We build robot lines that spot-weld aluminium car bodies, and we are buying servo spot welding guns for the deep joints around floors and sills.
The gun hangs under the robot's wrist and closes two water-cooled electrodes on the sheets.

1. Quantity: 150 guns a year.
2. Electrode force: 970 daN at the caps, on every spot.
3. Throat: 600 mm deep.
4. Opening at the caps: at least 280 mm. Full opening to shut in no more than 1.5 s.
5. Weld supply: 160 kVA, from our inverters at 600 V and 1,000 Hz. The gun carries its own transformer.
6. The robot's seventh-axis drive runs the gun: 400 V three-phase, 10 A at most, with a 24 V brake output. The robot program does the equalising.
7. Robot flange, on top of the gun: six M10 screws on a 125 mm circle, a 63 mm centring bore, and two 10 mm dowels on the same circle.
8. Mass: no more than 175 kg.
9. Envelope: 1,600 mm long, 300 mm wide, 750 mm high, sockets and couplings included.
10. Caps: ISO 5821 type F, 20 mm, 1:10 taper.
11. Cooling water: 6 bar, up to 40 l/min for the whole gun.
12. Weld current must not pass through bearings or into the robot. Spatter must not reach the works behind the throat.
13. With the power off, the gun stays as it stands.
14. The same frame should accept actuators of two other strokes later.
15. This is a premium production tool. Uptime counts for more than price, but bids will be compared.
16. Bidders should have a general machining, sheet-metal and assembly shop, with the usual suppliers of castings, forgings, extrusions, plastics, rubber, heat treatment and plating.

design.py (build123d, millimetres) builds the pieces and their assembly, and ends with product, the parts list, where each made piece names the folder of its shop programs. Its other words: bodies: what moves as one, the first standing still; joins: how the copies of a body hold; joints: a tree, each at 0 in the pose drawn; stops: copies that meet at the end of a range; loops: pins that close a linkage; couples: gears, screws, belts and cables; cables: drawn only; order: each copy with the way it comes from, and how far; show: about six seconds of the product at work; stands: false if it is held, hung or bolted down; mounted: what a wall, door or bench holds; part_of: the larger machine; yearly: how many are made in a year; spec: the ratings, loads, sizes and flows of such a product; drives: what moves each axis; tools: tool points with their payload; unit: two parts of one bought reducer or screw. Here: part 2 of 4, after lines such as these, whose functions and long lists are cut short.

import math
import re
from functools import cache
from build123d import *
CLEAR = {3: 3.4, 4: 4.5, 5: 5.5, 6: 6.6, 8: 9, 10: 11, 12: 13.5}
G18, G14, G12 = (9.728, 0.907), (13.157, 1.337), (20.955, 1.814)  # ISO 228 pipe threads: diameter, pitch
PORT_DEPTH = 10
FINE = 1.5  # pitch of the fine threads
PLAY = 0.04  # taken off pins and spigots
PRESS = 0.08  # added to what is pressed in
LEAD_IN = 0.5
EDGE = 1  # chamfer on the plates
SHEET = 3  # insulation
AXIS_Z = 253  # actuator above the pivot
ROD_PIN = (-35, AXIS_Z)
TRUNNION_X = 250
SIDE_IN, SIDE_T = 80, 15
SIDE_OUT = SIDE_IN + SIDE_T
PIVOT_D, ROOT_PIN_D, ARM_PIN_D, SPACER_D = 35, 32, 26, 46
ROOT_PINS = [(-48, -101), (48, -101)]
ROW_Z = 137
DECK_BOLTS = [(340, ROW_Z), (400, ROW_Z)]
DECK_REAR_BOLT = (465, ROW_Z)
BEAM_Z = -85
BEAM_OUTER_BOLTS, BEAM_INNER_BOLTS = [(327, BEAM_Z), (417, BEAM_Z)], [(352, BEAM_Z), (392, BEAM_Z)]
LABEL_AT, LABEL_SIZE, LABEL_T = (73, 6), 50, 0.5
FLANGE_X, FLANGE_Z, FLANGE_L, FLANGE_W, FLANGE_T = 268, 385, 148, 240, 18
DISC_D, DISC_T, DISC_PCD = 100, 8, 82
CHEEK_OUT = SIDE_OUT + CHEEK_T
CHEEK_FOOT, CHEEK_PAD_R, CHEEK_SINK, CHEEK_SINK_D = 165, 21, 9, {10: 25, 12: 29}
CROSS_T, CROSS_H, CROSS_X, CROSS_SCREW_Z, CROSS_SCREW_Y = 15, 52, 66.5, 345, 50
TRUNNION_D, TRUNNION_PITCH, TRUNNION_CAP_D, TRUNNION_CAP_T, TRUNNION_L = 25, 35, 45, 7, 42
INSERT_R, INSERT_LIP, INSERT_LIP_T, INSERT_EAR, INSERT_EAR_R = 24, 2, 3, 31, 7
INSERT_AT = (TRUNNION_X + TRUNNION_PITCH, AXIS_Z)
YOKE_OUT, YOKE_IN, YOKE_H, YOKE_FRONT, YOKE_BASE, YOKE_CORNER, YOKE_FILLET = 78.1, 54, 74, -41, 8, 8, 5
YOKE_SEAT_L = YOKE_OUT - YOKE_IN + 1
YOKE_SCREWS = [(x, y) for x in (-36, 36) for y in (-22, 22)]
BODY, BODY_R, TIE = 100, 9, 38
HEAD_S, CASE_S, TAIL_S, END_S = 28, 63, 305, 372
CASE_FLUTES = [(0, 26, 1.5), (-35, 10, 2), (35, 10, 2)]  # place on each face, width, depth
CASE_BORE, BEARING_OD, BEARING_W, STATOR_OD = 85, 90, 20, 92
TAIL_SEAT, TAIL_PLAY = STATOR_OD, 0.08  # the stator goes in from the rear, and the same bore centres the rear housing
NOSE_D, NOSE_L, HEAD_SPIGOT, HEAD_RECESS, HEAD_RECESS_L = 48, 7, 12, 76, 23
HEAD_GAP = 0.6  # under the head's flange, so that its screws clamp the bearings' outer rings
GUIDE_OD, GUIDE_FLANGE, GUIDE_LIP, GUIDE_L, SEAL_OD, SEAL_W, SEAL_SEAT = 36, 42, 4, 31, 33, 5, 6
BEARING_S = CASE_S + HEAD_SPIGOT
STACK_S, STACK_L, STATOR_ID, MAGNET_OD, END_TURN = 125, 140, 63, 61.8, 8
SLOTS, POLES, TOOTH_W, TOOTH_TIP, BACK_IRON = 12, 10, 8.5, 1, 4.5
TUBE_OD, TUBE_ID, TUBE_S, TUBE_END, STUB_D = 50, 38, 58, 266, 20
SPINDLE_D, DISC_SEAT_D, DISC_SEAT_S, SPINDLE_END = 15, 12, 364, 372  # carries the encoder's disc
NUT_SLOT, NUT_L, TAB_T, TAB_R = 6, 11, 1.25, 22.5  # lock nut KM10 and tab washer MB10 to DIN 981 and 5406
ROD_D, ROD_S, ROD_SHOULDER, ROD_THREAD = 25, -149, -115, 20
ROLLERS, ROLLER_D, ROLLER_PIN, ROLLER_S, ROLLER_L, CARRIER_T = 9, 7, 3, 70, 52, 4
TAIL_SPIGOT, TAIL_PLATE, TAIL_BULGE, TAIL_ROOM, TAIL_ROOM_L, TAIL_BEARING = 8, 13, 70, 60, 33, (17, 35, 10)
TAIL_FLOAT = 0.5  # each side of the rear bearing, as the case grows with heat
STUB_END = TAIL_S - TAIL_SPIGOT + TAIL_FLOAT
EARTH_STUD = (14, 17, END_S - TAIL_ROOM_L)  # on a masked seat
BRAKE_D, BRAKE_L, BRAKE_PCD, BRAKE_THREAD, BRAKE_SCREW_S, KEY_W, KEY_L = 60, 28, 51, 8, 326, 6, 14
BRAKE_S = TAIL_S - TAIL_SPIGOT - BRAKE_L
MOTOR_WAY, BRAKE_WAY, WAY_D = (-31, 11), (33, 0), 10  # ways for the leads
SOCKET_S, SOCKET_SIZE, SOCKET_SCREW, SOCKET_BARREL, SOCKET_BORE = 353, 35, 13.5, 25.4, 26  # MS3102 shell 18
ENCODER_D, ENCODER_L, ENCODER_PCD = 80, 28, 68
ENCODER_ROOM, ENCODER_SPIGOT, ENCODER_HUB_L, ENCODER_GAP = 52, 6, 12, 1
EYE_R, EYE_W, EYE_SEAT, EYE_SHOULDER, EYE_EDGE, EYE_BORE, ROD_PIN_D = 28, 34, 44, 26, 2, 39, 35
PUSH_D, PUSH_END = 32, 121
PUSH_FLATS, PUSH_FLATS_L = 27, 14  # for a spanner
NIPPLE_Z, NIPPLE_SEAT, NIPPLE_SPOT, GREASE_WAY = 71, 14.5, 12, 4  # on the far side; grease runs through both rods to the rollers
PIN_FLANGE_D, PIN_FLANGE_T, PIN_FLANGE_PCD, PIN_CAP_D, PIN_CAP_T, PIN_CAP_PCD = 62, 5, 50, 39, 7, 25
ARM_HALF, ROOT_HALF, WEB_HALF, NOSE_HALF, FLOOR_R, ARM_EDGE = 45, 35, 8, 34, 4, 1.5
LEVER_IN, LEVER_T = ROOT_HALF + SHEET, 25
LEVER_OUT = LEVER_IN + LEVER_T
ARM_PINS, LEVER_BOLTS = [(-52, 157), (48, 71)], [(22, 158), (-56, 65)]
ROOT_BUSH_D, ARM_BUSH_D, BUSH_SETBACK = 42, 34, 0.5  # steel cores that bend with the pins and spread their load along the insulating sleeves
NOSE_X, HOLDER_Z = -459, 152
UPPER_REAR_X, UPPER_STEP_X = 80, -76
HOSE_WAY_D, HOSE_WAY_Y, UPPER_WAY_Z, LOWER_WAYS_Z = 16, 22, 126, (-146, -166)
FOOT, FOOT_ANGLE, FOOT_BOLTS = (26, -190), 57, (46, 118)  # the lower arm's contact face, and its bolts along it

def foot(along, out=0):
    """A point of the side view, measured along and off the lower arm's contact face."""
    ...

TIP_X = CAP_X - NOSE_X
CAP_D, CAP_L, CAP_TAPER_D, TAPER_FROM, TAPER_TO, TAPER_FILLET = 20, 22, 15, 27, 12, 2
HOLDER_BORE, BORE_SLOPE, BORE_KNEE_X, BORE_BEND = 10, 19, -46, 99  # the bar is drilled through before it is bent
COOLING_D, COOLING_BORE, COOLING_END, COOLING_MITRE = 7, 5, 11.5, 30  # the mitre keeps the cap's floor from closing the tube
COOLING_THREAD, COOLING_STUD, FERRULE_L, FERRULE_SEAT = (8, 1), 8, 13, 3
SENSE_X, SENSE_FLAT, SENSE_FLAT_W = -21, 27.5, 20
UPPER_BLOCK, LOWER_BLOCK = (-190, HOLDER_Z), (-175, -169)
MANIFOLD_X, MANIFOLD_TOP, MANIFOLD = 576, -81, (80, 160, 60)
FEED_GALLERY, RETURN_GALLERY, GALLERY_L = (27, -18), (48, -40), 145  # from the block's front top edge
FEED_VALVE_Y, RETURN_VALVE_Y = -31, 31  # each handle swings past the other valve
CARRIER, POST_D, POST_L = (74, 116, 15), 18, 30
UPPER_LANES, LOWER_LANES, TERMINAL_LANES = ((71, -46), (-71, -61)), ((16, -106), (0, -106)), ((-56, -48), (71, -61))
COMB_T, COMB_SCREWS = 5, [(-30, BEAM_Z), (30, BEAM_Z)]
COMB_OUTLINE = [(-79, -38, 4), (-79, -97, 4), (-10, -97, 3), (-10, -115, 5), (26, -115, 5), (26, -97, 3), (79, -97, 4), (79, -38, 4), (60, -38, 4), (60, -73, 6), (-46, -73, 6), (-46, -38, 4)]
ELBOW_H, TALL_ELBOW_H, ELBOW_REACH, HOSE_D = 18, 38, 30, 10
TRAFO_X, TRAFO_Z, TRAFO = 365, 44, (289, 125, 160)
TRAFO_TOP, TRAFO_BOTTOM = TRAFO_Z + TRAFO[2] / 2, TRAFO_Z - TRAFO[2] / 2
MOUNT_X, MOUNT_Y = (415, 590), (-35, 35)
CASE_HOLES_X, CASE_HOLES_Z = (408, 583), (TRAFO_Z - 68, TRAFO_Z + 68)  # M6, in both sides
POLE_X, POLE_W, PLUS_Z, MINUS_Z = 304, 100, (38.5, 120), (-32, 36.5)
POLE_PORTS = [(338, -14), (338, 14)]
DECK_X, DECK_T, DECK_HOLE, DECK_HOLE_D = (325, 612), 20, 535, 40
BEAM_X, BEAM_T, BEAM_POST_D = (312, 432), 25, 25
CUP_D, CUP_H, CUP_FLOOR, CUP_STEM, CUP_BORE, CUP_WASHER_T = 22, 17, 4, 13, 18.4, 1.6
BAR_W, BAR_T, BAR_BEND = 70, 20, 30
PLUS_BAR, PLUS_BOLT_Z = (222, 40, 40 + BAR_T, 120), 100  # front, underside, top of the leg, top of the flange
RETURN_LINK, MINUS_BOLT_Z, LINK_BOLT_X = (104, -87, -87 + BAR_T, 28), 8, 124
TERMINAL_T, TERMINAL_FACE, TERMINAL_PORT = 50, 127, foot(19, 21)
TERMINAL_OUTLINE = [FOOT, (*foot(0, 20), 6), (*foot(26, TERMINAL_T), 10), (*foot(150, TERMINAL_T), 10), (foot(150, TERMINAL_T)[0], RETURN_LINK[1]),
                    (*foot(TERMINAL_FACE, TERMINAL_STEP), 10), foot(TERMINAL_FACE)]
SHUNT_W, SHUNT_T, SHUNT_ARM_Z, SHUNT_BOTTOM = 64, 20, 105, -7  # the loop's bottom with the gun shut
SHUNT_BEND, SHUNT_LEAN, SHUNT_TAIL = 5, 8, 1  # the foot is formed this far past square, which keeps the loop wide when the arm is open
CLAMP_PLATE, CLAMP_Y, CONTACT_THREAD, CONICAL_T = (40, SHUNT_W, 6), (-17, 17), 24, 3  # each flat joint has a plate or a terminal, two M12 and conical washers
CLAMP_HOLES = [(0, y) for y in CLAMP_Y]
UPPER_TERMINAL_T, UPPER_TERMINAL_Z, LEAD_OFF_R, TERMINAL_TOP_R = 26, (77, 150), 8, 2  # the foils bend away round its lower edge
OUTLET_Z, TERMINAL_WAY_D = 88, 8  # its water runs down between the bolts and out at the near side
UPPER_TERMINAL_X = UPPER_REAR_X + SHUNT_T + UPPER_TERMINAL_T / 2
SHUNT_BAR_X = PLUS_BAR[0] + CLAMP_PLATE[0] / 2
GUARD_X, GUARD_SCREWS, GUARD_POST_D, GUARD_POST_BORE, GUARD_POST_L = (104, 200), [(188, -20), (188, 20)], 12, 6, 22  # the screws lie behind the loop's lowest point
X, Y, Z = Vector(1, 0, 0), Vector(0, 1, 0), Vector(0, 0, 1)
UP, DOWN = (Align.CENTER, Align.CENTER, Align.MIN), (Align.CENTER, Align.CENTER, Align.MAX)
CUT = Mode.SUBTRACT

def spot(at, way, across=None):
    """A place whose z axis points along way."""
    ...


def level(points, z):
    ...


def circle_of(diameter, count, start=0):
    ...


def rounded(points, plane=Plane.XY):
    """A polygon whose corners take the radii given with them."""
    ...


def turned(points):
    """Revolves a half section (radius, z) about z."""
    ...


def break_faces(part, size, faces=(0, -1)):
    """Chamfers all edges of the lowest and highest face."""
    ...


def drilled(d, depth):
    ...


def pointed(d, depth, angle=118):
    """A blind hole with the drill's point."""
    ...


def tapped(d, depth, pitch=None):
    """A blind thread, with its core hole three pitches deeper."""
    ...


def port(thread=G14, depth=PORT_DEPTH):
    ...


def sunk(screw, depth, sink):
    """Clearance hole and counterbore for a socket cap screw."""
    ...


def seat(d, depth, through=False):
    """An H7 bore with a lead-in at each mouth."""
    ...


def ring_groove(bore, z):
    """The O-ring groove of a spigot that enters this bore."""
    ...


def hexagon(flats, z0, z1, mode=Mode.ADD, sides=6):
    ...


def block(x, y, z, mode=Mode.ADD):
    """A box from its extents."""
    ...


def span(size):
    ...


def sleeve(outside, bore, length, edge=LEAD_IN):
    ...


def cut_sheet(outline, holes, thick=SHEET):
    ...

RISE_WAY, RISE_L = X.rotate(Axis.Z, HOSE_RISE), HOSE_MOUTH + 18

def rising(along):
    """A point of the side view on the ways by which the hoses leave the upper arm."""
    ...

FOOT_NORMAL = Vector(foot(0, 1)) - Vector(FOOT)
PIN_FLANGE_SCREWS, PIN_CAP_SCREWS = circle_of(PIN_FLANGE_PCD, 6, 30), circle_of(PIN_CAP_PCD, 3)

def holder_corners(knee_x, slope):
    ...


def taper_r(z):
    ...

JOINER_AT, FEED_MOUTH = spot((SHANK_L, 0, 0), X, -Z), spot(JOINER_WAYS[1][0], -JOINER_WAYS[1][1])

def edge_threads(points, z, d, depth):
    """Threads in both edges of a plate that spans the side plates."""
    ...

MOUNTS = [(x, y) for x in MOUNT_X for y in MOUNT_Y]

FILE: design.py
@cache
def make_transformer_deck():
    with BuildPart() as deck:
        block(DECK_X, span(2 * SIDE_IN), (0, DECK_T))
        chamfer(deck.edges().filter_by(Axis.Z), EDGE)
        for d, points in ((CUP_STEM + 0.2, MOUNTS), (DECK_HOLE_D, [(DECK_HOLE, 0)]), (6, [(MOUNT_X[1], 0)])):
            with level(points, DECK_T):
                drilled(d, DECK_T)
        edge_threads(DECK_BOLTS, DECK_T / 2, 10, 21)
        edge_threads([DECK_REAR_BOLT], DECK_T / 2, 12, 25)
        with Locations(spot((CASE_HOLES_X[1], SIDE_IN, DECK_T / 2), Y)):
            tapped(6, 12)  # for the frame's earth bond
    return deck.part


@cache
def make_deck_insulator():
    x0, x1 = TRAFO_X, DECK_X[1] - 2
    return cut_sheet([(x0, -SIDE_IN + 0.5, 2), (x1, -SIDE_IN + 0.5, 2), (x1, SIDE_IN - 0.5, 2), (x0, SIDE_IN - 0.5, 2)], [(p, CLEAR[10]) for p in MOUNTS])


@cache
def make_cross_beam():
    with BuildPart() as beam:
        block(BEAM_X, span(2 * SIDE_IN), span(BEAM_T))
        chamfer(beam.edges().filter_by(Axis.Z), EDGE)
        with level(MOUNTS[:2], BEAM_T / 2):
            drilled(CUP_STEM + 0.2, BEAM_T)
        edge_threads(BEAM_INNER_BOLTS, 0, 10, 21)
        edge_threads(BEAM_OUTER_BOLTS, 0, 12, 25)
        with Locations(*[spot((BEAM_X[0], y, 0), -X) for y, _ in COMB_SCREWS]):
            tapped(6, 13)
    return beam.part


@cache
def make_hose_comb():
    """Holds the six long hoses, and takes the pull of the two that flex off their fittings."""
    return cut_sheet(COMB_OUTLINE, [*[(lane, HOSE_D) for lane in UPPER_LANES + LOWER_LANES + TERMINAL_LANES], *[(p, CLEAR[6]) for p in COMB_SCREWS]], COMB_T)


BEAM_POST_L = TRAFO_BOTTOM - BEAM_Z - BEAM_T / 2


@cache
def make_transformer_post():
    return sleeve(BEAM_POST_D, CLEAR[10], BEAM_POST_L)


def bus_bar(width, front, under, top, flange_top, bolt_z):
    """A flat conductor, bent up to a flange that is bolted to one pole of the rectifier."""
    inner = POLE_X - BAR_T
    extrude(rounded([(front, under), (POLE_X, under, BAR_BEND + BAR_T / 2), (POLE_X, flange_top), (inner, flange_top), (inner, top, BAR_BEND - BAR_T / 2), (front, top)]), width / 2, both=True)
    with Locations(*[spot((POLE_X, bolt_z, y), X) for y in CLAMP_Y]):
        drilled(CLEAR[12], BAR_T)


@cache
def make_plus_bar():
    with BuildPart() as bar:
        bus_bar(BAR_W, *PLUS_BAR, PLUS_BOLT_Z)
        with Locations(*[spot((SHUNT_BAR_X, PLUS_BAR[2], y), Y) for y in CLAMP_Y]):
            drilled(12, BAR_T)
    return bar.part


@cache
def make_lower_terminal():
    with BuildPart() as terminal:
        extrude(rounded(TERMINAL_OUTLINE), BAR_W / 2, both=True)
        with Locations(*[spot((*TERMINAL_PORT, side * BAR_W / 2), Z * side) for side in (-1, 1)]):
            port()
            drilled(8, BAR_W)
        with Locations(*[spot((*foot(along, TERMINAL_T), 0), FOOT_NORMAL) for along in FOOT_BOLTS]):
            drilled(CLEAR[12], TERMINAL_T)
        with Locations(*[spot((LINK_BOLT_X, RETURN_LINK[1], y), Y) for y in CLAMP_Y]):
            tapped(12, CONTACT_THREAD)
        with Locations(*[spot((130, z, -HOSE_WAY_Y), X) for z in LOWER_WAYS_Z]):
            drilled(HOSE_WAY_D, 100)
    return terminal.part


TERMINAL_DOWN_L = UPPER_TERMINAL_Z[1] - OUTLET_Z + 2


@cache
def make_upper_terminal():
    """Clamps the shunt's head to the arm, and gives the heat of the shunt and the arm's root to the cap's returning water."""
    (front, rear), (bottom, top) = [UPPER_TERMINAL_X + x for x in span(UPPER_TERMINAL_T)], UPPER_TERMINAL_Z
    with BuildPart() as terminal:
        extrude(rounded([(front, bottom, LEAD_OFF_R), (rear, bottom, LEAD_OFF_R), (rear, top, TERMINAL_TOP_R), (front, top, TERMINAL_TOP_R)]), SHUNT_W / 2, both=True)
        with Locations(spot((UPPER_TERMINAL_X, top, 0), Y)):
            port()
            pointed(TERMINAL_WAY_D, TERMINAL_DOWN_L)
        with Locations((UPPER_TERMINAL_X, OUTLET_Z, SHUNT_W / 2)):
            port()
            pointed(TERMINAL_WAY_D, SHUNT_W / 2, 140)
        with Locations(*[spot((rear, SHUNT_ARM_Z, y), X) for y in CLAMP_Y]):
            drilled(CLEAR[12], UPPER_TERMINAL_T)
    return terminal.part


@cache
def make_shunt_clamp():
    with BuildPart() as plate:
        with BuildSketch():
            RectangleRounded(*CLAMP_PLATE[:2], 4)
            with Locations(*CLAMP_HOLES):
                Circle(CLEAR[12] / 2, mode=CUT)
        extrude(amount=CLAMP_PLATE[2])
    return plate.part


@cache
def make_shunt_guard():
    half = BAR_W / 2 + 3
    return cut_sheet([(GUARD_X[0], -half, 5), (GUARD_X[1], -half, 5), (GUARD_X[1], half, 5), (GUARD_X[0], half, 5)], [(p, CLEAR[5]) for p in GUARD_SCREWS])


@cache
def make_guard_post():
    return sleeve(GUARD_POST_D, GUARD_POST_BORE, GUARD_POST_L, 0)


# ======== Actuator; z runs to the rear along its axis, x to the far side, y up
TIES = [(a * TIE, b * TIE) for a in (-1, 1) for b in (-1, 1)]
BRAKE_SCREWS, ENCODER_SCREWS = circle_of(BRAKE_PCD, 3, 90), circle_of(ENCODER_PCD, 4, 45)
SOCKET_SCREWS = [(a * SOCKET_SCREW, b * SOCKET_SCREW) for a in (-1, 1) for b in (-1, 1)]
HEAD_RING_S, TAIL_RING_S = CASE_S + HEAD_SPIGOT / 2, TAIL_S - TAIL_SPIGOT / 2


def square_body(z0, z1):
    with BuildSketch(Plane.XY.offset(z0)) as shape:
        RectangleRounded(BODY, BODY, BODY_R)
    extrude(shape.sketch, z1 - z0)

@cache
def make_yoke():
    with BuildPart() as yoke:
        plan = [(-YOKE_OUT, YOKE_FRONT), (-YOKE_IN, YOKE_FRONT), (-YOKE_IN, YOKE_BASE, YOKE_FILLET), (YOKE_IN, YOKE_BASE, YOKE_FILLET), (YOKE_IN, YOKE_FRONT), (YOKE_OUT, YOKE_FRONT), (YOKE_OUT, HEAD_S), (-YOKE_OUT, HEAD_S)]
        extrude(rounded(plan, Plane.XZ), YOKE_H / 2, both=True)
        chamfer(yoke.edges().filter_by(Axis.X).group_by(Axis.Z)[0], YOKE_CORNER)
        with Locations(*[spot((side * YOKE_OUT, 0, 0), X * side) for side in (-1, 1)]):
            seat(TRUNNION_D + 3, YOKE_SEAT_L)
        with Locations((0, 0, HEAD_S)):
            seat(NOSE_D, HEAD_S - YOKE_BASE)
        with level(YOKE_SCREWS, HEAD_S):
            drilled(CLEAR[10], HEAD_S - YOKE_BASE)
    return yoke.part


@cache
def make_front_head():
    nose_r, spigot, tip, flange = (NOSE_D - PLAY) / 2, (BEARING_OD - PLAY) / 2, HEAD_S - NOSE_L, CASE_S - HEAD_GAP
    with BuildPart() as head:
        square_body(HEAD_S, flange)
        turned([(0, tip), (nose_r - 1, tip), (nose_r, tip + 1), (nose_r, flange), (spigot, flange), (spigot, BEARING_S - 1), (spigot - 1, BEARING_S), (0, BEARING_S)])
        ring_groove(BEARING_OD, HEAD_RING_S)
        with Locations((0, 0, BEARING_S)):
            seat(HEAD_RECESS, HEAD_RECESS_L)
        with Locations(spot((0, 0, tip), -Z)):
            seat(GUIDE_OD, GUIDE_L)
        with Locations(*[spot((x, y, HEAD_S), -Z) for x, y in TIES]):
            sunk(8, CASE_S - HEAD_S, 9)
        with Locations(*[spot((x, y, HEAD_S), -Z) for x, y in YOKE_SCREWS]):
            tapped(10, 18)
    return head.part


@cache
def make_rod_guide():
    """Its bore is wide by what pressing in may close."""
    bore, r, lip, mouth = (ROD_D + PLAY) / 2, (GUIDE_OD + PRESS) / 2, GUIDE_FLANGE / 2, SEAL_OD / 2
    with BuildPart() as guide:
        turned([(mouth + LEAD_IN, -GUIDE_LIP), (lip - LEAD_IN, -GUIDE_LIP), (lip, LEAD_IN - GUIDE_LIP), (lip, 0), (r, 0), (r, GUIDE_L - 1), (r - 1, GUIDE_L), (bore + LEAD_IN, GUIDE_L), (bore, GUIDE_L - LEAD_IN),
                (bore, SEAL_SEAT - GUIDE_LIP), (mouth, SEAL_SEAT - GUIDE_LIP), (mouth, LEAD_IN - GUIDE_LIP)])
    return guide.part


def case_section():
    with BuildSketch() as section:
        RectangleRounded(BODY, BODY, BODY_R)
        for at, width, depth in CASE_FLUTES:
            with PolarLocations(BODY / 2, 4):
                Polygon((0, at - width / 2), (0, at + width / 2), (-depth, at + width / 2 - depth), (-depth, at - width / 2 + depth), align=None, mode=CUT)
        Circle(CASE_BORE / 2, mode=CUT)
    return section.sketch


@cache
def make_motor_case():
    length = TAIL_S - CASE_S
    with BuildPart() as case:
        extrude(case_section(), length)
        with Locations(spot((0, 0, 0), -Z)):
            seat(BEARING_OD, HEAD_SPIGOT + 2 * BEARING_W)
        with Locations((0, 0, length)):
            seat(STATOR_OD, TAIL_S - STACK_S)
        with Locations(*[spot((x, y, z), way) for x, y in TIES for z, way in ((0, -Z), (length, Z))]):
            tapped(8, 22)
    return case.part


POWER_SOCKET = spot((-TAIL_BULGE, MOTOR_WAY[1], SOCKET_S), -X)
BRAKE_SOCKET = spot((BODY / 2, BRAKE_WAY[1], SOCKET_S), X)


@cache
def make_rear_housing():
    spigot, face = (TAIL_SEAT - TAIL_PLAY) / 2, TAIL_S - TAIL_SPIGOT
    with BuildPart() as housing:
        square_body(TAIL_S, TAIL_S + TAIL_PLATE)
        with BuildSketch(Plane.XY.offset(TAIL_S + TAIL_PLATE)):
            with Locations(((BODY / 2 - TAIL_BULGE) / 2, 0)):
                RectangleRounded(BODY / 2 + TAIL_BULGE, BODY, BODY_R)
        extrude(amount=END_S - TAIL_S - TAIL_PLATE)
        turned([(0, face), (spigot - 1, face), (spigot, face + 1), (spigot, TAIL_S), (0, TAIL_S)])
        ring_groove(TAIL_SEAT, TAIL_RING_S)
        with Locations(spot((0, 0, face), -Z)):
            seat(TAIL_BEARING[1], TAIL_BEARING[2] + 2 * TAIL_FLOAT)
            drilled(TAIL_BEARING[1] - 6, END_S - face)
        with Locations((0, 0, END_S)):
            seat(TAIL_ROOM, TAIL_ROOM_L)
        with level(BRAKE_SCREWS, END_S):
            sunk(4, END_S - face, END_S - BRAKE_SCREW_S)
        with Locations(*[spot((x, y, face), -Z) for x, y in (MOTOR_WAY, BRAKE_WAY)]):
            drilled(WAY_D, SOCKET_S - face)
        with level(TIES, END_S):
            sunk(8, END_S - TAIL_S, END_S - TAIL_S - TAIL_PLATE)
        with level(ENCODER_SCREWS, END_S):
            tapped(4, 8)
        with Locations(EARTH_STUD):
            tapped(4, 8.5)
        with Locations(POWER_SOCKET):
            drilled(SOCKET_BORE, TAIL_BULGE - 10)
            with Locations(*SOCKET_SCREWS):
                tapped(3, 8)
        with Locations(BRAKE_SOCKET):
            tapped(16, 9, FINE)
            drilled(16 - FINE, BODY / 2 - 20)
        with Locations(*[spot((x, BODY / 2, TAIL_S + 8), Y) for x in (-24, 24)]):
            tapped(6, 9)  # for the dress pack's clamp
    return housing.part


@cache
def make_rod_eye():
    with BuildPart() as eye:
        with BuildSketch():
            Circle(EYE_R)
            add(rounded([(0, -EYE_R), (EYE_SHOULDER, -EYE_R, 20), (EYE_SEAT, -EYE_W / 2), (EYE_SEAT, EYE_W / 2), (EYE_SHOULDER, EYE_R, 20), (0, EYE_R)]))
        extrude(amount=EYE_W / 2, both=True)
        break_faces(eye, EYE_EDGE)
        with Locations((0, 0, EYE_W / 2)):
            seat(EYE_BORE, EYE_W, through=True)
        with Locations(spot((EYE_SEAT, 0, 0), X)):
            drilled(ROD_THREAD, EYE_SEAT)
    return eye.part


@cache
def make_eye_spacer():
    return sleeve(SPACER_D, ROD_PIN_D + 0.1, LEVER_IN - EYE_W / 2 - 0.4)  # the eye floats, so that the rod takes no side load


PUSH_L, PUSH_STUD = PUSH_END - ROD_PIN[0] - EYE_SEAT, 23
NIPPLE_AT = spot((NIPPLE_SEAT, 0, NIPPLE_Z), X)


@cache
def make_push_rod():
    r, stud, root = PUSH_D / 2, ROD_THREAD / 2, ROD_THREAD / 2 - 1
    with BuildPart() as rod:
        turned([(0, -PUSH_STUD), (root, -PUSH_STUD), (stud, 1 - PUSH_STUD), (stud, -3), (root, -3), (root, 0), (r - LEAD_IN, 0), (r, LEAD_IN), (r, PUSH_L - 1), (r - 1, PUSH_L), (0, PUSH_L)])
        with Locations((0, 0, PUSH_L)):
            tapped(ROD_THREAD, 26, FINE)
            pointed(GREASE_WAY, PUSH_L - NIPPLE_Z, 140)
        with Locations(NIPPLE_AT):
            Cylinder(NIPPLE_SPOT / 2, r - NIPPLE_SEAT, align=UP, mode=CUT)
            tapped(6, 7.5)
            pointed(GREASE_WAY - 1, NIPPLE_SEAT, 140)
        for side in (-1, 1):
            block((side * PUSH_FLATS / 2, side * PUSH_D), span(PUSH_D), (0, PUSH_FLATS_L), CUT)
    return rod.part


ROD_PIN_L = 2 * (LEVER_OUT + PIN_FLANGE_T) - 0.2  # a little short, so that the caps clamp the flanges


@cache
def make_rod_pin():
    with BuildPart() as pin:
        Cylinder((ROD_PIN_D - PLAY) / 2, ROD_PIN_L)
        break_faces(pin, EDGE)
        with Locations(*[spot((0, 0, side * ROD_PIN_L / 2), Z * side) for side in (-1, 1)]):
            with Locations(*PIN_CAP_SCREWS):
                tapped(4, 11)
    return pin.part


@cache
def make_pin_flange():
    with BuildPart() as flange:
        Cylinder(PIN_FLANGE_D / 2, PIN_FLANGE_T, align=UP)
        break_faces(flange, LEAD_IN)
        with Locations((0, 0, PIN_FLANGE_T)):
            seat(ROD_PIN_D, PIN_FLANGE_T, through=True)
            with Locations(*PIN_FLANGE_SCREWS):
                drilled(CLEAR[5], PIN_FLANGE_T)
    return flange.part


@cache
def make_pin_cap():
    with BuildPart() as cap:
        Cylinder(PIN_CAP_D / 2, PIN_CAP_T, align=UP)
        break_faces(cap, LEAD_IN)
        with Locations((0, 0, PIN_CAP_T)):
            drilled(5, PIN_CAP_T)
            with Locations(*PIN_CAP_SCREWS):
                sunk(4, PIN_CAP_T, 4)
            with Locations(*circle_of(PIN_CAP_PCD, 3, 60)):
                drilled(4, PIN_CAP_T)  # jacking threads
    return cap.part


# ======== Bought: inside the actuator
def stator_slots():
    with BuildSketch() as slots:
        Circle(STATOR_OD / 2 - BACK_IRON)
        Circle(STATOR_ID / 2 + TOOTH_TIP, mode=CUT)
        with PolarLocations(STATOR_OD / 4, SLOTS):
            Rectangle(STATOR_OD / 2, TOOTH_W, mode=CUT)
    return slots.sketch


@cache
def make_stator():
    with BuildPart() as stator:
        add(sleeve(STATOR_OD - 0.06, STATOR_ID, STACK_L, 0))
        extrude(stator_slots(), STACK_L, mode=CUT)
    return stator.part


@cache
def make_winding():
    with BuildPart() as winding:
        extrude(stator_slots(), STACK_L)
        with Locations((0, 0, -END_TURN), (0, 0, STACK_L)):
            add(sleeve(CASE_BORE - 1.5, STATOR_ID + 1, END_TURN, 0))
    return winding.part


@cache
def make_magnet_rotor():
    with BuildPart() as rotor:
        add(sleeve(MAGNET_OD, TUBE_OD + PLAY, STACK_L, 0))
        with BuildSketch():
            with PolarLocations(MAGNET_OD / 2, POLES):
                Rectangle(7, 2)  # gaps between the poles
        extrude(amount=STACK_L, mode=CUT)
    return rotor.part


KEY_S = BRAKE_S + 1


@cache
def make_screw_tube():
    """The roller screw's threaded tube, with the stub for brake, rear bearing and encoder."""
    r, bore, collar = TUBE_OD / 2, TUBE_ID / 2, BEARING_S + 2 * BEARING_W
    stub, journal, journal_end, spindle, end = STUB_D / 2, TAIL_BEARING[0] / 2, STUB_END + TAIL_BEARING[2], SPINDLE_D / 2, (DISC_SEAT_D - PLAY) / 2
    with BuildPart() as tube:
        turned([(bore, TUBE_S), (r - 1, TUBE_S), (r, TUBE_S + 1), (r, collar), (r + 4, collar), (r + 4, STACK_S), (r, STACK_S), (r, TUBE_END - 1), (r - 1, TUBE_END), (stub, TUBE_END),
                (stub, STUB_END - LEAD_IN), (stub - LEAD_IN, STUB_END), (journal, STUB_END), (journal, journal_end), (spindle, journal_end + 3), (spindle, DISC_SEAT_S), (end, DISC_SEAT_S),
                (end, SPINDLE_END - LEAD_IN), (end - LEAD_IN, SPINDLE_END), (0, SPINDLE_END), (0, TUBE_END - 7), (bore, TUBE_END - 7)])
        with Locations((0, 0, SPINDLE_END)):
            tapped(5, 11)
        block((TAB_R - 0.5, r), span(NUT_SLOT), (TUBE_S, BEARING_S), CUT)  # for the tab washer
        block(span(KEY_W), (stub - 3.5, stub), (KEY_S, KEY_S + KEY_L), CUT)
    return tube.part


@cache
def make_actuator_rod():
    r, core, stud = (ROD_D - PLAY) / 2, TUBE_ID / 2 - ROLLER_D, ROD_THREAD / 2
    start, end = ROLLER_S - CARRIER_T, ROLLER_S + ROLLER_L + CARRIER_T
    with BuildPart() as rod:
        turned([(0, ROD_S), (stud - 1, ROD_S), (stud, ROD_S + 1), (stud, ROD_SHOULDER), (r - 1, ROD_SHOULDER), (r, ROD_SHOULDER + 2), (r, start), (core, start), (core, end), (core + 2, end), (core + 2, end + 1.2), (core, end + 1.2), (core, end + 3), (0, end + 3)])  # ends in the carrier's circlip
        for side in (-1, 1):
            block((side * 11, side * ROD_D), span(ROD_D), (ROD_SHOULDER, ROD_SHOULDER + 9), CUT)  # spanner flats
        with Locations((0, 0, ROLLER_S + ROLLER_L / 2)):  # grease comes out between the rollers
            drilled(GREASE_WAY, ROLLER_S + ROLLER_L / 2 - ROD_S)
            Cylinder(GREASE_WAY / 2 - 0.5, ROD_D, rotation=(90, 0, 0), mode=CUT)
    return rod.part


@cache
def make_roller():
    with BuildPart() as roller:
        Cylinder(ROLLER_D / 2 - 0.02, ROLLER_L - 12, align=UP)
        with Locations((0, 0, -6)):
            Cylinder(ROLLER_D / 2 - 0.5, ROLLER_L, align=UP)  # toothed ends
        with Locations((0, 0, -6 - CARRIER_T)):
            Cylinder((ROLLER_PIN - PLAY) / 2, ROLLER_L + 2 * CARRIER_T, align=UP)
    return roller.part


@cache
def make_roller_carrier():
    with BuildPart() as carrier:
        add(sleeve(TUBE_ID - 1, TUBE_ID - 2 * ROLLER_D, CARRIER_T, 0))
        with level(circle_of(TUBE_ID - ROLLER_D, ROLLERS), CARRIER_T):
            drilled(ROLLER_PIN, CARRIER_T)
    return carrier.part


@cache
def make_end_buffer():
    return sleeve(TUBE_ID - 0.2, 12, 5, 0)


@cache
def make_bearing_ring(bore, outside, width, inner):
    split_d = bore + 0.32 * (outside - bore)
    if inner:
        return sleeve(split_d, bore, width, 0)
    with BuildPart() as ring:
        race, gap = outside / 2 - 0.14 * (outside - bore), split_d / 2 + 0.02
        turned([(gap, 0.3), (race, 0.3), (race, 0), (outside / 2, 0), (outside / 2, width), (race, width), (race, width - 0.3), (gap, width - 0.3)])
    return ring.part


@cache
def make_shaft_nut():
    """KM10."""
    with BuildPart() as nut:
        turned([(TUBE_OD / 2, 0), (30.5, 0), (35, 2.5), (35, NUT_L), (TUBE_OD / 2, NUT_L)])
        with PolarLocations(35, 4):
            Box(5, NUT_SLOT, NUT_L, align=UP, mode=CUT)
    return nut.part


@cache
def make_tab_washer():
    """MB10: the inner tab lies in the tube's slot, and one of the outer ones is bent into a slot of the nut."""
    width = NUT_SLOT - 0.2
    with BuildPart() as washer:
        add(sleeve(61, TUBE_OD + 0.1, TAB_T, 0))
        block((TAB_R, 30), span(width), (0, TAB_T))
        extrude(rounded([(30, 0), (30.5, 0), (33.9, 1.8), (33.9, 6), (32.6, 6), (32.6, 2.4), (30.5, TAB_T), (30, TAB_T)], Plane.XZ), width / 2, both=True)
        for k in range(1, 13):
            extrude(rounded([(30, 0), (30.5, 0), (36.5, 3.2), (36.5, 4.4), (30.5, TAB_T), (30, TAB_T)], Plane.XZ).rotate(Axis.Z, 360 * k / 13), width / 2, both=True)
    return washer.part


@cache
def make_brake_body():
    with BuildPart() as brake:
        add(sleeve(BRAKE_D, STUB_D + 11, BRAKE_L, 0))
        with Locations((0, 0, 6)):
            Cylinder(21, 5.2, align=UP, mode=CUT)
        with level(BRAKE_SCREWS, BRAKE_L):
            tapped(4, BRAKE_THREAD)
    return brake.part


@cache
def make_brake_disc():
    bore = (STUB_D + PLAY) / 2
    with BuildPart() as disc:
        turned([(bore, 1), (bore + 1, 0), (15, 0), (15, 6.1), (20.5, 6.1), (20.5, 11.1), (15, 11.1), (15, 16), (bore, 16)])
        block(span(KEY_W + PLAY), (0, STUB_D / 2 + 2.8), (0, 16), CUT)
    return disc.part


@cache
def make_key():
    with BuildPart() as key:
        Box(KEY_W, KEY_W, KEY_L, align=UP)
    return key.part


@cache
def make_rod_seal():
    r, outside = ROD_D / 2, SEAL_OD / 2
    with BuildPart() as seal:
        turned([(r - 0.3, 0), (r + 1, 0), (r + 1.6, 2), (outside - 1.4, 2), (outside - 1.4, 0), (outside + 0.15, 0), (outside + 0.15, SEAL_W - 1), (outside - 0.3, SEAL_W), (r + 0.8, SEAL_W)])
    return seal.part


@cache
def make_encoder_cover():
    """Its spigot centres the read head and seals the housing."""
    spigot = (TAIL_ROOM - PLAY) / 2
    with BuildPart() as cover:
        hexagon(ENCODER_D, 0, ENCODER_L, sides=8)
        break_faces(cover, 3, faces=(-1,))
        turned([(0, -ENCODER_SPIGOT), (spigot - LEAD_IN, -ENCODER_SPIGOT), (spigot, LEAD_IN - ENCODER_SPIGOT), (spigot, 0), (0, 0)])
        ring_groove(TAIL_ROOM, -ENCODER_SPIGOT / 2)
        with Locations((0, 0, ENCODER_L - 3)):
            drilled(ENCODER_ROOM, ENCODER_L + ENCODER_SPIGOT)
        with Locations(spot((-ENCODER_D / 2, 0, ENCODER_L / 2), -X)):
            drilled(10, 16)
        with level(ENCODER_SCREWS, ENCODER_L):
            sunk(4, ENCODER_L, 9)
    return cover.part


@cache
def make_encoder_board():
    with BuildPart() as board:
        turned([(9, 0), (ENCODER_ROOM / 2, 0), (ENCODER_ROOM / 2, 1.6), (9, 1.6)])
        with level(circle_of(36, 3), 1.6):
            Box(8, 8, 2, align=UP)  # converter and memory
    return board.part


@cache
def make_encoder_disc():
    """A screw draws its hub onto the spindle's shoulder, which sets the gap to the board."""
    bore, floor, top = DISC_SEAT_D / 2, SPINDLE_END - DISC_SEAT_S + 0.5, ENCODER_HUB_L
    with BuildPart() as disc:
        turned([(bore, LEAD_IN), (bore + LEAD_IN, 0), (9, 0), (9, top - 2), (23, top - 2), (23, top), (CLEAR[5] / 2, top), (CLEAR[5] / 2, floor), (bore, floor)])
    return disc.part


def pins(diameter, count, z, length, d):
    with level(circle_of(diameter, count, 45), z):
        Cylinder(d / 2, length, align=UP)


@cache
def make_feedback_socket():
    with BuildPart() as socket:
        Box(34, ENCODER_L - 4, 3, align=UP)
        Cylinder(10, 15, align=UP)
        with Locations((0, 0, 15)):
            drilled(16, 10)
        pins(10, 10, 5, 7, 1)
    return socket.part


@cache
def make_power_socket():
    with BuildPart() as socket:
        with BuildSketch():
            RectangleRounded(SOCKET_SIZE, SOCKET_SIZE, 3)
        extrude(amount=3)
        Cylinder(14.3, 20, align=UP)
        Cylinder(SOCKET_BARREL / 2, 5, align=DOWN)
        with Locations((0, 0, 20)):
            drilled(24.4, 14)
        block((10.5, 12.5), span(2.5), (6, 19))  # key
        pins(11, 4, 6, 11, 2.4)
        with level(SOCKET_SCREWS, 3):
            drilled(CLEAR[3], 3)
    return socket.part


@cache
def make_brake_socket():
    with BuildPart() as socket:
        Cylinder(8, 7, align=DOWN)
        hexagon(18, 0, 4)
        Cylinder(6, 15, align=UP)
        with Locations((0, 0, 15)):
            drilled(9.5, 9)
        pins(5, 4, 6, 6, 1)
    return socket.part


@cache
def make_grease_nipple():
    """DIN 71412 A, M6."""
    with BuildPart() as nipple:
        shank(6, 5.5)
        hexagon(7, 0, 3)
        turned([(0, 3), (3, 3), (2.45, 4.4), (2.45, 5.8), (3.25, 6.8), (3.25, 7.9), (1.6, 10.5), (0, 10.5)])
        with Locations((0, 0, 3)):
            drilled(2.5, 8.5)
    return nipple.part


# ======== Bought: the transformer, drawn in the gun's frame
TRAFO_END = TRAFO_X + TRAFO[0]
COVER_T, BOX_T = 9, 26
CORE_X = (440, 570)
POLE_BOLTS = {"plus": [(y, PLUS_BOLT_Z) for y in CLAMP_Y], "minus": [(y, MINUS_BOLT_Z) for y in CLAMP_Y]}
DIODE_Z, DIODE_T, DIODE_W = {"plus": (70, 89), "minus": (3, 22)}, 5, 24
POLE_SEAM_Z, POLE_HOLES = {"plus": 54, "minus": -14}, {"plus": [(331, 62)], "minus": [(321.5, 12.5), (321.5, -6)]}
THERMAL_SWITCHES, SWITCH_D, SWITCH_PLUG, COIL_SOCKET, COIL_SOCKET_LEAN = [(324, 30.5), (345, 44)], 10, (355, 29), (316, 52), -25
TRAFO_THREADS = [(10, (x, y, TRAFO_TOP), Z) for x, y in MOUNTS] + [(10 if x == MOUNT_X[0] else 8, (x, y, TRAFO_BOTTOM), -Z) for x, y in MOUNTS]
TRAFO_THREADS += [(6, (x, side * TRAFO[1] / 2, z), Y * side) for x in CASE_HOLES_X for z in CASE_HOLES_Z for side in (-1, 1)]


@cache
def make_transformer_case():
    width, height = TRAFO[1:]
    with BuildPart() as case:
        block((TRAFO_X, TRAFO_END), span(width), (TRAFO_BOTTOM, TRAFO_TOP))
        chamfer(case.edges().filter_by(Axis.X), EDGE)
        block((TRAFO_X + 10, TRAFO_END), span(110), (TRAFO_Z - 57, TRAFO_Z + 57), CUT)
        block((TRAFO_X, TRAFO_X + 10), span(22), (TRAFO_Z - 37, TRAFO_Z + 37), CUT)
        for side in (-1, 1):
            block((TRAFO_X, TRAFO_END), (side * (width / 2 - 0.6), side * width), (TRAFO_Z - 0.4, TRAFO_Z + 0.4), CUT)  # seam of its halves
        for d, at, way in TRAFO_THREADS:
            with Locations(spot(at, way)):
                drilled(d, 20)
    return case.part


@cache
def make_transformer_core():
    with BuildPart() as core:
        block(CORE_X, span(110), (TRAFO_Z - 57, TRAFO_Z + 57))
        for side in (-1, 1):
            block(CORE_X, span(72), (TRAFO_Z + side * 19, TRAFO_Z + side * 38), CUT)
    return core.part


def coil(thick):
    with BuildSketch(Plane.XZ) as turns:
        with Locations((sum(CORE_X) / 2, TRAFO_Z)):
            RectangleRounded(CORE_X[1] - CORE_X[0] + 60, 74, 24)
            Rectangle(CORE_X[1] - CORE_X[0], 38, mode=CUT)
    extrude(turns.sketch, thick / 2, both=True)


@cache
def make_primary_winding():
    with BuildPart() as winding:
        coil(23)
    return winding.part


@cache
def make_secondary_winding():
    with BuildPart() as winding:
        coil(22)
        for side in (-1, 1):
            block((TRAFO_X, CORE_X[0]), span(22), (TRAFO_Z + side * 22, TRAFO_Z + side * 37))
    return winding.part


@cache
def make_pole(which):
    heights = PLUS_Z if which == "plus" else MINUS_Z
    with BuildPart() as pole:
        block((POLE_X, TRAFO_X), span(POLE_W), heights)
        for side in (-1, 1):
            face = side * POLE_W / 2
            for z in DIODE_Z[which]:
                block((POLE_X + 1, TRAFO_X), (face - side * DIODE_W, face), (z - DIODE_T / 2, z + DIODE_T / 2), CUT)
            block((POLE_X, TRAFO_X), (face - side, face), (POLE_SEAM_Z[which] - 0.5, POLE_SEAM_Z[which] + 0.5), CUT)
            with Locations(*[spot((x, face, z), Y * side) for x, z in POLE_HOLES[which]]):
                drilled(3, 6)
        with Locations(*[spot((POLE_X, y, z), -X) for y, z in POLE_BOLTS[which]]):
            drilled(12, CONTACT_THREAD)
        if which == "minus":
            with Locations(*[spot((x, y, heights[0]), -Z) for x, y in POLE_PORTS]):
                drilled(G14[0], PORT_DEPTH)
                drilled(8, 20)
            with Locations((POLE_PORTS[0][0], 0, heights[0] + 16)):
                Cylinder(4, POLE_PORTS[1][1] - POLE_PORTS[0][1], rotation=(90, 0, 0), mode=CUT)
    return pole.part


@cache
def make_diode_pair():
    with BuildPart() as diode:
        Box(TRAFO_X - POLE_X - 1, DIODE_W - 1, DIODE_T)
    return diode.part


@cache
def make_thermal_switch():
    with BuildPart() as switch:
        turned([(0, 0), (SWITCH_D / 2, 0), (SWITCH_D / 2, 5, 1), (0, 5)])
        hexagon(2.5, 3, 5, CUT)
    return switch.part


@cache
def make_switch_plug():
    with BuildPart() as plug:
        Box(9, 18, 8, align=UP)
        chamfer(plug.edges().group_by(Axis.Z)[-1], EDGE)
    return plug.part


@cache
def make_coil_socket():
    """Lies against the plus pole's side."""
    with BuildPart() as socket:
        turned([(0, 0), (9, 0), (9, 6), (8, 6), (8, 22), (0, 22)])
        with Locations((0, 0, 22)):
            drilled(12, 12)
        block((8, 9), span(18), (0, 6), CUT)
        block((4, 8), span(8), (0, 22))
    return socket.part


@cache
def make_transformer_cover():
    with BuildPart() as cover:
        block((TRAFO_END, TRAFO_END + COVER_T), span(TRAFO[1]), (TRAFO_BOTTOM, TRAFO_TOP))
        chamfer(cover.edges().filter_by(Axis.X), EDGE)
        block((TRAFO_END, TRAFO_END + COVER_T), span(64), (TRAFO_Z - 25, TRAFO_Z + 25), CUT)
    return cover.part


@cache
def make_terminal_box():
    """With the box for the earth link and the sensor leads on top."""
    x = TRAFO_END + COVER_T
    with BuildPart() as box:
        block((x, x + BOX_T), span(90), (TRAFO_Z - 45, TRAFO_Z + 37))
        block((x, x + BOX_T + 4), (10, 38), (TRAFO_Z + 37, TRAFO_TOP + 2))
        block((x, x + BOX_T - 3), span(78), (TRAFO_Z - 35, TRAFO_Z + 31), CUT)
        with Locations(spot((x + BOX_T, 0, TRAFO_Z - 4), X)):
            drilled(52, 3)
        with Locations(*[spot((x + BOX_T, y, TRAFO_Z - 4 + z), X) for y in (-36, 36) for z in (-32, 32)], spot((x + BOX_T + 4, 17, TRAFO_TOP - 6), X)):
            Cylinder(4.5, 6, align=UP)
    return box.part


@cache
def make_weld_socket():
    with BuildPart() as socket:
        turned([(0, 0), (32, 0), (32, 22), (40, 26), (40, 44), (34, 44), (34, 62), (30, 62), (30, 26), (0, 26)])
        pins(32, 3, 26, 28, 8)
    return socket.part


@cache
def make_signal_socket():
    """M23, 19 poles."""
    with BuildPart() as socket:
        turned([(0, 0), (12.5, 0), (12.5, 8), (10, 8), (10, 11), (11.5, 11), (11.5, 22), (9.5, 22), (9.5, 10), (0, 10)])
        pins(14, 12, 10, 8, 1)
        pins(7, 7, 10, 8, 1)
    return socket.part


@cache
def make_sense_socket():
    with BuildPart() as socket:
        Box(10, 24, 14, align=UP)
    return socket.part


# ======== Bought: conductors and water fittings
@cache
def make_shunt_head():
    """The shunt's foils are press-welded into this end, on the arm; the loop between the ends is among the cables."""
    x = UPPER_REAR_X
    with BuildPart() as end:
        block((x, x + SHUNT_T), [SHUNT_ARM_Z + z for z in span(CLAMP_PLATE[0])], span(SHUNT_W))
        with Locations(*[spot((x + SHUNT_T, SHUNT_ARM_Z, y), X) for y in CLAMP_Y]):
            drilled(CLEAR[12], SHUNT_T)
    return end.part


def shunt_foil(depth):
    """Tip, corner and free end of one foil of the foot, this far from the face that lies on the bar."""
    radius, height = SHUNT_BEND + depth, PLUS_BAR[2] + depth
    reach = radius * math.tan(math.radians(90 + SHUNT_LEAN) / 2)
    corner = Vector(PLUS_BAR[0] - reach, height)
    end = corner - Y.rotate(Axis.Z, SHUNT_LEAN) * (reach + SHUNT_TAIL)
    return [(PLUS_BAR[0] + CLAMP_PLATE[0], height), (corner.X, height, radius), (end.X, end.Y)]


@cache
def make_shunt_foot():
    """The formed end, on the plus bar."""
    with BuildPart() as end:
        extrude(rounded(shunt_foil(0) + shunt_foil(SHUNT_T)[::-1]), SHUNT_W / 2, both=True)
        with Locations(*[spot((SHUNT_BAR_X, PLUS_BAR[2] + SHUNT_T, y), Y) for y in CLAMP_Y]):
            drilled(CLEAR[12], SHUNT_T)
    return end.part


@cache
def make_return_link():
    """Its foils are loose from behind the guard to the flange, so that the fixed arm springs without loading the rectifier; drawn as one solid"""
    top = RETURN_LINK[2]
    with BuildPart() as link:
        bus_bar(SHUNT_W, *RETURN_LINK, MINUS_BOLT_Z)
        with Locations(*[spot((LINK_BOLT_X, top, y), Y) for y in CLAMP_Y]):
            drilled(CLEAR[12], BAR_T)
        with Locations(*[spot((x, top, y), Y) for x, y in GUARD_SCREWS]):
            tapped(5, 12)
    return link.part


@cache
def make_tube_nipple():
    """Screws into the connector's feed way; its ferrule is crimped on the cooling tube."""
    with BuildPart() as nipple:
        shank(COOLING_THREAD[0], COOLING_STUD)
        Cylinder(COOLING_THREAD[0] / 2, 1, align=UP)
        hexagon(9, 1, FERRULE_L)
        with Locations((0, 0, FERRULE_L)):
            drilled(COOLING_D, FERRULE_L - FERRULE_SEAT)
            drilled(COOLING_BORE, FERRULE_L + COOLING_STUD)
    return nipple.part

@cache
def make_cooling_tube():
    """Drawn as it lies in the holder; the water goes out inside it and comes back round it."""
    start, end = JOINER_AT * FEED_MOUTH * Pos(0, 0, FERRULE_SEAT), Vector(TIP_X, COOLING_END - HOLDER_Z)
    way = start.z_axis.direction
    with BuildPart() as tube:
        with BuildLine() as path:
            FilletPolyline(start.position, start.position - way * start.position.Z / way.Z, *holder_corners(BORE_KNEE_X, BORE_SLOPE), end - Y * COOLING_D, radius=BORE_BEND)
        with BuildSketch(Plane(start)):
            Circle(COOLING_D / 2)
            Circle(COOLING_BORE / 2, mode=CUT)
        sweep(path=path.line)
        split(bisect_by=Plane(end, z_dir=Y.rotate(Axis.Z, -COOLING_MITRE)))
    return tube.part


@cache
def make_cap():
    with BuildPart() as cap:
        turned([(0, 0), (4, 0), (CAP_D / 2, 2.5, 8), (CAP_D / 2, CAP_L), (taper_r(CAP_L), CAP_L), (taper_r(9.5), 9.5), (0, 8)])
    return cap.part


@cache
def make_ring_terminal():
    with BuildPart() as lug:
        with BuildSketch():
            Circle(4)
            Rectangle(9, 4, align=(Align.MIN, Align.CENTER))
            Circle(2.15, mode=CUT)
        extrude(amount=0.8)
        with Locations(spot((7, 0, 2.6), X)):
            Cylinder(2.3, 11, align=UP)
    return lug.part


BOND_LUG_L, BOND_LUG_T, BOND_BARREL = 24, 2, 7.5


@cache
def make_bond_lug():
    with BuildPart() as lug:
        with BuildSketch():
            Circle(6)
            Rectangle(14, BOND_BARREL, align=(Align.MIN, Align.CENTER))
            Circle(3.2, mode=CUT)
        extrude(amount=BOND_LUG_T)
        with Locations(spot((BOND_LUG_L, 0, BOND_BARREL / 2 + 0.2), X)):
            Cylinder(BOND_BARREL / 2 - 0.1, 13, align=DOWN)
            drilled(5.5, 11)
    return lug.part


@cache
def make_screw_cup():
    with BuildPart() as cup:
        r = CUP_D / 2
        turned([(5.2, -DECK_T + 1), (CUP_STEM / 2, -DECK_T + 1), (CUP_STEM / 2, 0), (r, 0), (r, 10, 20), (r - 0.8, CUP_H), (CUP_BORE / 2, CUP_H), (CUP_BORE / 2, CUP_FLOOR), (5.2, CUP_FLOOR)])
    return cup.part


def stud(thread, length, flats, height):
    Cylinder(thread[0] / 2, length, align=DOWN)
    hexagon(flats, 0, height)


@cache
def make_fitting(length):
    with BuildPart() as fitting:
        stud(G14, 7, 17, 5)
        turned([(0, 0), (8.3, 0), (8.3, length - 4), (6.5, length - 3), (6.5, length - 1.8), (7.8, length - 1.8), (7.8, length), (0, length)])
        with Locations((0, 0, length)):
            drilled(7.5, length + 7)
            drilled(HOSE_D + 0.2, 15)
    return fitting.part


@cache
def make_elbow(height):
    with BuildPart() as elbow:
        stud(G14, 7, 17, 5)
        Cylinder(6.5, height, align=UP)
        with Locations((0, 0, height)):
            Box(17, 17, 17)
        chamfer([e for e in elbow.edges().filter_by(Axis.Z) if e.center().Z > height - 1 and e.center().X < -8], 5)
        with Locations(spot((ELBOW_REACH, 0, height), X)):
            Cylinder(8, ELBOW_REACH - 8, align=DOWN)
            drilled(7, ELBOW_REACH)
            drilled(HOSE_D + 0.2, 15)
        with Locations((0, 0, height + 3.6)):
            drilled(7.2, height + 11)
    return elbow.part


@cache
def make_plug(thread, length, key):
    with BuildPart() as plug:
        Cylinder(thread[0] / 2, length, align=DOWN)
        hexagon(key, -length / 2, 0, CUT)
    return plug.part


@cache
def make_drain_cock():
    with BuildPart() as cock:
        stud(G18, 7, 14, 6)
        turned([(0, 0), (6, 0), (6, 14), (7.5, 14), (7.5, 17), (6, 17), (6, 22), (7.5, 22), (7.5, 26), (0, 26)])
        with Locations((0, 0, 26)):
            drilled(8, 10)
    return cock.part


LINE_VALVE_L = 22


@cache
def make_line_valve():
    """Sets the cap's flow; its stem plugs into a push-in fitting."""
    with BuildPart() as valve:
        Cylinder(HOSE_D / 2 + 0.1, 14, align=DOWN)
        Cylinder(9, LINE_VALVE_L, align=UP)
        hexagon(26, 2, 17, sides=8)
        with Locations((0, 0, LINE_VALVE_L)):
            drilled(7, LINE_VALVE_L + 14)
    return valve.part


@cache
def make_main_valve():
    """With the half of a quick coupling for the robot's hose."""
    with BuildPart() as valve:
        stud(G12, 12, 30, 12)
        turned([(0, 0), (14, 0), (14, 14), (18, 16), (18, 52), (15, 54), (15, 58), (19, 58), (19, 88), (17, 90), (0, 90)])
        with Locations(spot((0, 0, 42), X)):
            Cylinder(6, 23, align=UP)
            Box(7, 7, 29, align=UP)
        with Locations((0, 0, 90)):
            drilled(15, 102)
            drilled(24, 25)
    return valve.part


@cache
def make_valve_handle():
    with BuildPart() as handle:
        extrude(rounded([(-9, 14, 4), (9, 14, 4), (9, 80, 6), (-9, 80, 6)], Plane.YZ.offset(23)), 8)
        with Locations(spot((0, 0, 42), X)):
            Box(7 - PLAY, 7 - PLAY, 29, align=UP, mode=CUT)
    return handle.part


# ======== Bought: standard parts, made from their names
HEX_FLATS = {6: 10, 8: 13, 10: 16, 20: 30, 24: 36}
CAP_HEAD = {3: (5.5, 2.5), 4: (7, 3), 5: (8.5, 4), 6: (10, 5), 8: (13, 6), 10: (16, 8), 12: (18, 10)}  # diameter, key
BUTTON_HEAD = {5: (9.5, 2.75, 3), 6: (10.5, 3.3, 4)}  # diameter, height, key
HEX_HEAD, THIN_NUT_H = {8: 5.3, 10: 6.4}, {20: 10, 24: 12}
LOCK_NUT = {6: (5.2, 7), 8: (6.8, 9.2), 10: (8.4, 11.4), 20: (18, 24)}  # height of the hexagon, and with the nylon ring
WASHER = {6: (6.4, 12, 1.6), 8: (8.4, 16, 1.6), 10: (10.5, 20, 2), 12: (13, 24, 2.5), 24: (25, 44, 4)}


def shank(d, length):
    turned([(0, -length), (d / 2 - 0.6, -length), (d / 2, 0.6 - length), (d / 2, 0), (0, 0)])


def chamfered_hexagon(d, height):
    flats = HEX_FLATS[d]
    hexagon(flats, 0, height)
    revolve(rounded([(flats / 2, height), (flats, height), (flats, height - 0.4 * flats)], Plane.XZ), Axis.Z, mode=CUT)


@cache
def make_standard(name):
    kind = name.split()[0]
    sizes = [float(n) for n in re.findall(r"[\d.]+", name.partition(" ")[2])]
    d, length = sizes[0], sizes[-1]
    with BuildPart() as part:
        if kind == "ISO4762":
            head, key = CAP_HEAD[d]
            shank(d, length)
            turned([(0, 0), (head / 2, 0), (head / 2, 0.9 * d), (head / 2 - 0.09 * d, d), (0, d)])
            hexagon(key, 0.45 * d, d, CUT)
        elif kind == "ISO7380":
            head, height, key = BUTTON_HEAD[d]
            shank(d, length)
            turned([(0, 0), (head / 2, 0), (head / 2, 0.15 * height), (0.38 * head, 0.75 * height, d / 2), (0.6 * key, height), (0, height)])
            hexagon(key, 0.4 * height, height, CUT)
        elif kind == "ISO4017":
            chamfered_hexagon(d, HEX_HEAD[d])
            shank(d, length)
        elif kind == "ISO4035":
            chamfered_hexagon(d, THIN_NUT_H[d])
            Cylinder(d / 2, THIN_NUT_H[d], align=UP, mode=CUT)
        elif kind == "ISO10511":
            metal, height = LOCK_NUT[d]
            chamfered_hexagon(d, metal)
            turned([(0, metal), (0.47 * HEX_FLATS[d], metal), (0.4 * HEX_FLATS[d], height), (0, height)])
            Cylinder(d / 2, height, align=UP, mode=CUT)
        elif kind == "ISO7089":
            add(sleeve(WASHER[d][1], WASHER[d][0], WASHER[d][2], 0))
        elif kind == "ISO2338":
            Cylinder(d / 2, length, align=UP)
            break_faces(part, d / 10)
        elif kind == "ORING":
            Torus((d + length) / 2, length / 2)
        elif kind == "flanged":  # composite bush: bore, outside, length, flange
            bore, outside, length, flange = sizes
            wall = (outside - bore) / 2
            turned([(bore / 2, wall - length), (outside / 2 - 0.4, wall - length), (outside / 2, wall + 1 - length), (outside / 2, 0), (flange / 2, 0), (flange / 2, wall), (bore / 2, wall, 0.9 * wall)])
        elif kind == "wrapped":
            add(sleeve(sizes[1], sizes[0], length, 0.4))
        elif kind in ("shim", "large", "small", "thick", "conical"):  # bore, outside, thickness; a conical washer is drawn pressed flat
            add(sleeve(sizes[1], sizes[0], sizes[2], 0))
        elif kind == "slotted":  # spring pin: standard, diameter, length
            r = sizes[1] / 2
            turned([(0.6 * r, 0), (0.8 * r, 0), (r, 2.2), (r, length - 2.2), (0.8 * r, length), (0.6 * r, length)])
            block((0, r), span(1.2), (0, length), CUT)
    return part.part


# ======== Where the copies sit, in the gun's frame
def plates(inner, thick):
    """Near and far copy of a flat piece whose inner face lies this far from the middle."""
    return [spot((0, -inner, 0), -Y), spot((0, inner + thick, 0), -Y)]


def near(points, y):
    return [spot((x, -y, z), -Y) for x, z in points]


def far(points, y):
    return [spot((x, y, z), Y) for x, z in points]


def both(points, y):
    return near(points, y) + far(points, y)


def on(places, points, z=0, way=Z, across=None):
    """Places given in the coordinates of other copies."""
    return [place * spot((x, y, z), way, across) for place in places for x, y in points]


def axis(*stations, way=Z):
    return [ACTUATOR * spot((0, 0, s), way) for s in stations]


def noses(point):
    return [point, (point[0], -point[1])]


GUN, SIDE_VIEW, MIDDLE = Location(), spot((0, 0, 0), -Y), [(0, 0)]
ACTUATOR = spot((TRUNNION_X, 0, AXIS_Z), X)
FLANGE = [Pos(FLANGE_X, 0, FLANGE_Z)]
HOLDERS = [spot((NOSE_X, 0, HOLDER_Z), -Y), spot((NOSE_X, 0, -HOLDER_Z), Y)]
JOINERS = [place * JOINER_AT for place in HOLDERS]
BLOCKS = near([UPPER_BLOCK], WEB_HALF) + far([LOWER_BLOCK], WEB_HALF)
SENSE_LUGS = [spot((NOSE_X + SENSE_X, 0, up * (HOLDER_Z + SENSE_FLAT)), Z * up, X + Y) for up in (1, -1)]
MANIFOLD_AT = Pos(MANIFOLD_X, 0, MANIFOLD_TOP)
# the flat joints of the weld circuit that a plate clamps: the shunt's foot, the plus and the minus pole, the return link on the lower terminal
CONTACTS = [Pos(SHUNT_BAR_X, 0, PLUS_BAR[2] + SHUNT_T), *[spot((POLE_X - BAR_T, 0, z), -X, Z) for z in (PLUS_BOLT_Z, MINUS_BOLT_Z)], Pos(LINK_BOLT_X, 0, RETURN_LINK[2])]
TERMINAL_SEATS = [*on([SIDE_VIEW], [foot(along, TERMINAL_T) for along in FOOT_BOLTS], 0, FOOT_NORMAL),
                  *[spot((UPPER_TERMINAL_X + UPPER_TERMINAL_T / 2, y, SHUNT_ARM_Z), X) for y in CLAMP_Y]]
INLET = Vector(UPPER_TERMINAL_X, 0, UPPER_TERMINAL_Z[1])
CREST_X, CREST_Z = rising((INLET.Z + ELBOW_H - UPPER_WAY_Z) / RISE_WAY.Y)
HOSE_CREST = Vector(CREST_X, -HOSE_WAY_Y, CREST_Z)  # where the upper cap's return hose turns to the terminal's inlet
GUARD_Z = RETURN_LINK[2] + GUARD_POST_L
BOND_LUGS = [spot((CASE_HOLES_X[1], TRAFO[1] / 2, CASE_HOLES_Z[0]), Y, Z), spot((CASE_HOLES_X[1], SIDE_IN, ROW_Z), Y, -Z)]
TOP_CUPS, LOW_CUPS = on([GUN], MOUNTS, ROW_Z + DECK_T / 2), on([GUN], MOUNTS[:2], BEAM_Z - BEAM_T / 2, -Z)
TRUNNIONS = both([(TRUNNION_X, AXIS_Z)], SIDE_OUT + INSERT_LIP_T)
MAIN_VALVES = [MANIFOLD_AT * spot((MANIFOLD[0], y, gallery[1]), X, -Z) for y, gallery in ((FEED_VALVE_Y, FEED_GALLERY), (RETURN_VALVE_Y, RETURN_GALLERY))]
ENCODER, PUSH_AT = axis(END_S, PUSH_END - PUSH_L - TRUNNION_X)
CHEEK_SEAT = CHEEK_OUT - CHEEK_SINK
REAR_X = TRAFO_END + COVER_T

PLACES = {
    "Side plate": plates(SIDE_IN, SIDE_T),
    "Near cheek": near(MIDDLE, SIDE_OUT),
    "Far cheek": near(MIDDLE, -SIDE_OUT),
    "Flange plate": FLANGE,
    "Centring disc": on(FLANGE, MIDDLE, FLANGE_T - DISC_T),
    "Cross plate": [FLANGE[0] * spot((side * CROSS_X, 0, 0), Z, -side * X) for side in (-1, 1)],
    "Trunnion insert": both([INSERT_AT], SIDE_OUT),
    "Trunnion pin": TRUNNIONS,
    "Arm spacer": [spot((0, -SIDE_IN, 0), Y, -X), spot((0, SIDE_IN, 0), -Y)],
    "Root insulator": plates(ARM_HALF, SHEET),
    "Root sleeve": near(ROOT_PINS, -ARM_HALF),
    "Root bush": near(ROOT_PINS, BUSH_SETBACK - ARM_HALF),
    "Root pin": near(ROOT_PINS, SIDE_OUT),
    "Pivot pin": near(MIDDLE, SIDE_OUT),
    "Rating plate": near([LABEL_AT], SIDE_OUT),
    "Strap": [GUN],
    "Spatter flap": [GUN],
    "Upper arm": [SIDE_VIEW],
    "Lower arm": [SIDE_VIEW],
    "Lever": plates(LEVER_IN, LEVER_T),
    "Lever insulator": plates(ROOT_HALF, SHEET),
    "Arm sleeve": near(ARM_PINS, -ROOT_HALF),
    "Arm bush": near(ARM_PINS, BUSH_SETBACK - ROOT_HALF),
    "Bolt sleeve": near(LEVER_BOLTS, -ROOT_HALF),
    "Arm pin": near(ARM_PINS, LEVER_OUT),
    "Holder": HOLDERS,
    "Holder connector": JOINERS,
    "Water block": BLOCKS,
    "Manifold": [MANIFOLD_AT],
    "Manifold carrier": [MANIFOLD_AT],
    "Manifold post": on([GUN], MOUNTS[2:], TRAFO_BOTTOM - POST_L),
    "Transformer deck": [Pos(0, 0, ROW_Z - DECK_T / 2)],
    "Deck insulator": [Pos(0, 0, TRAFO_TOP)],
    "Cross beam": [Pos(0, 0, BEAM_Z)],
    "Hose comb": [spot((BEAM_X[0] - COMB_T, 0, 0), X)],
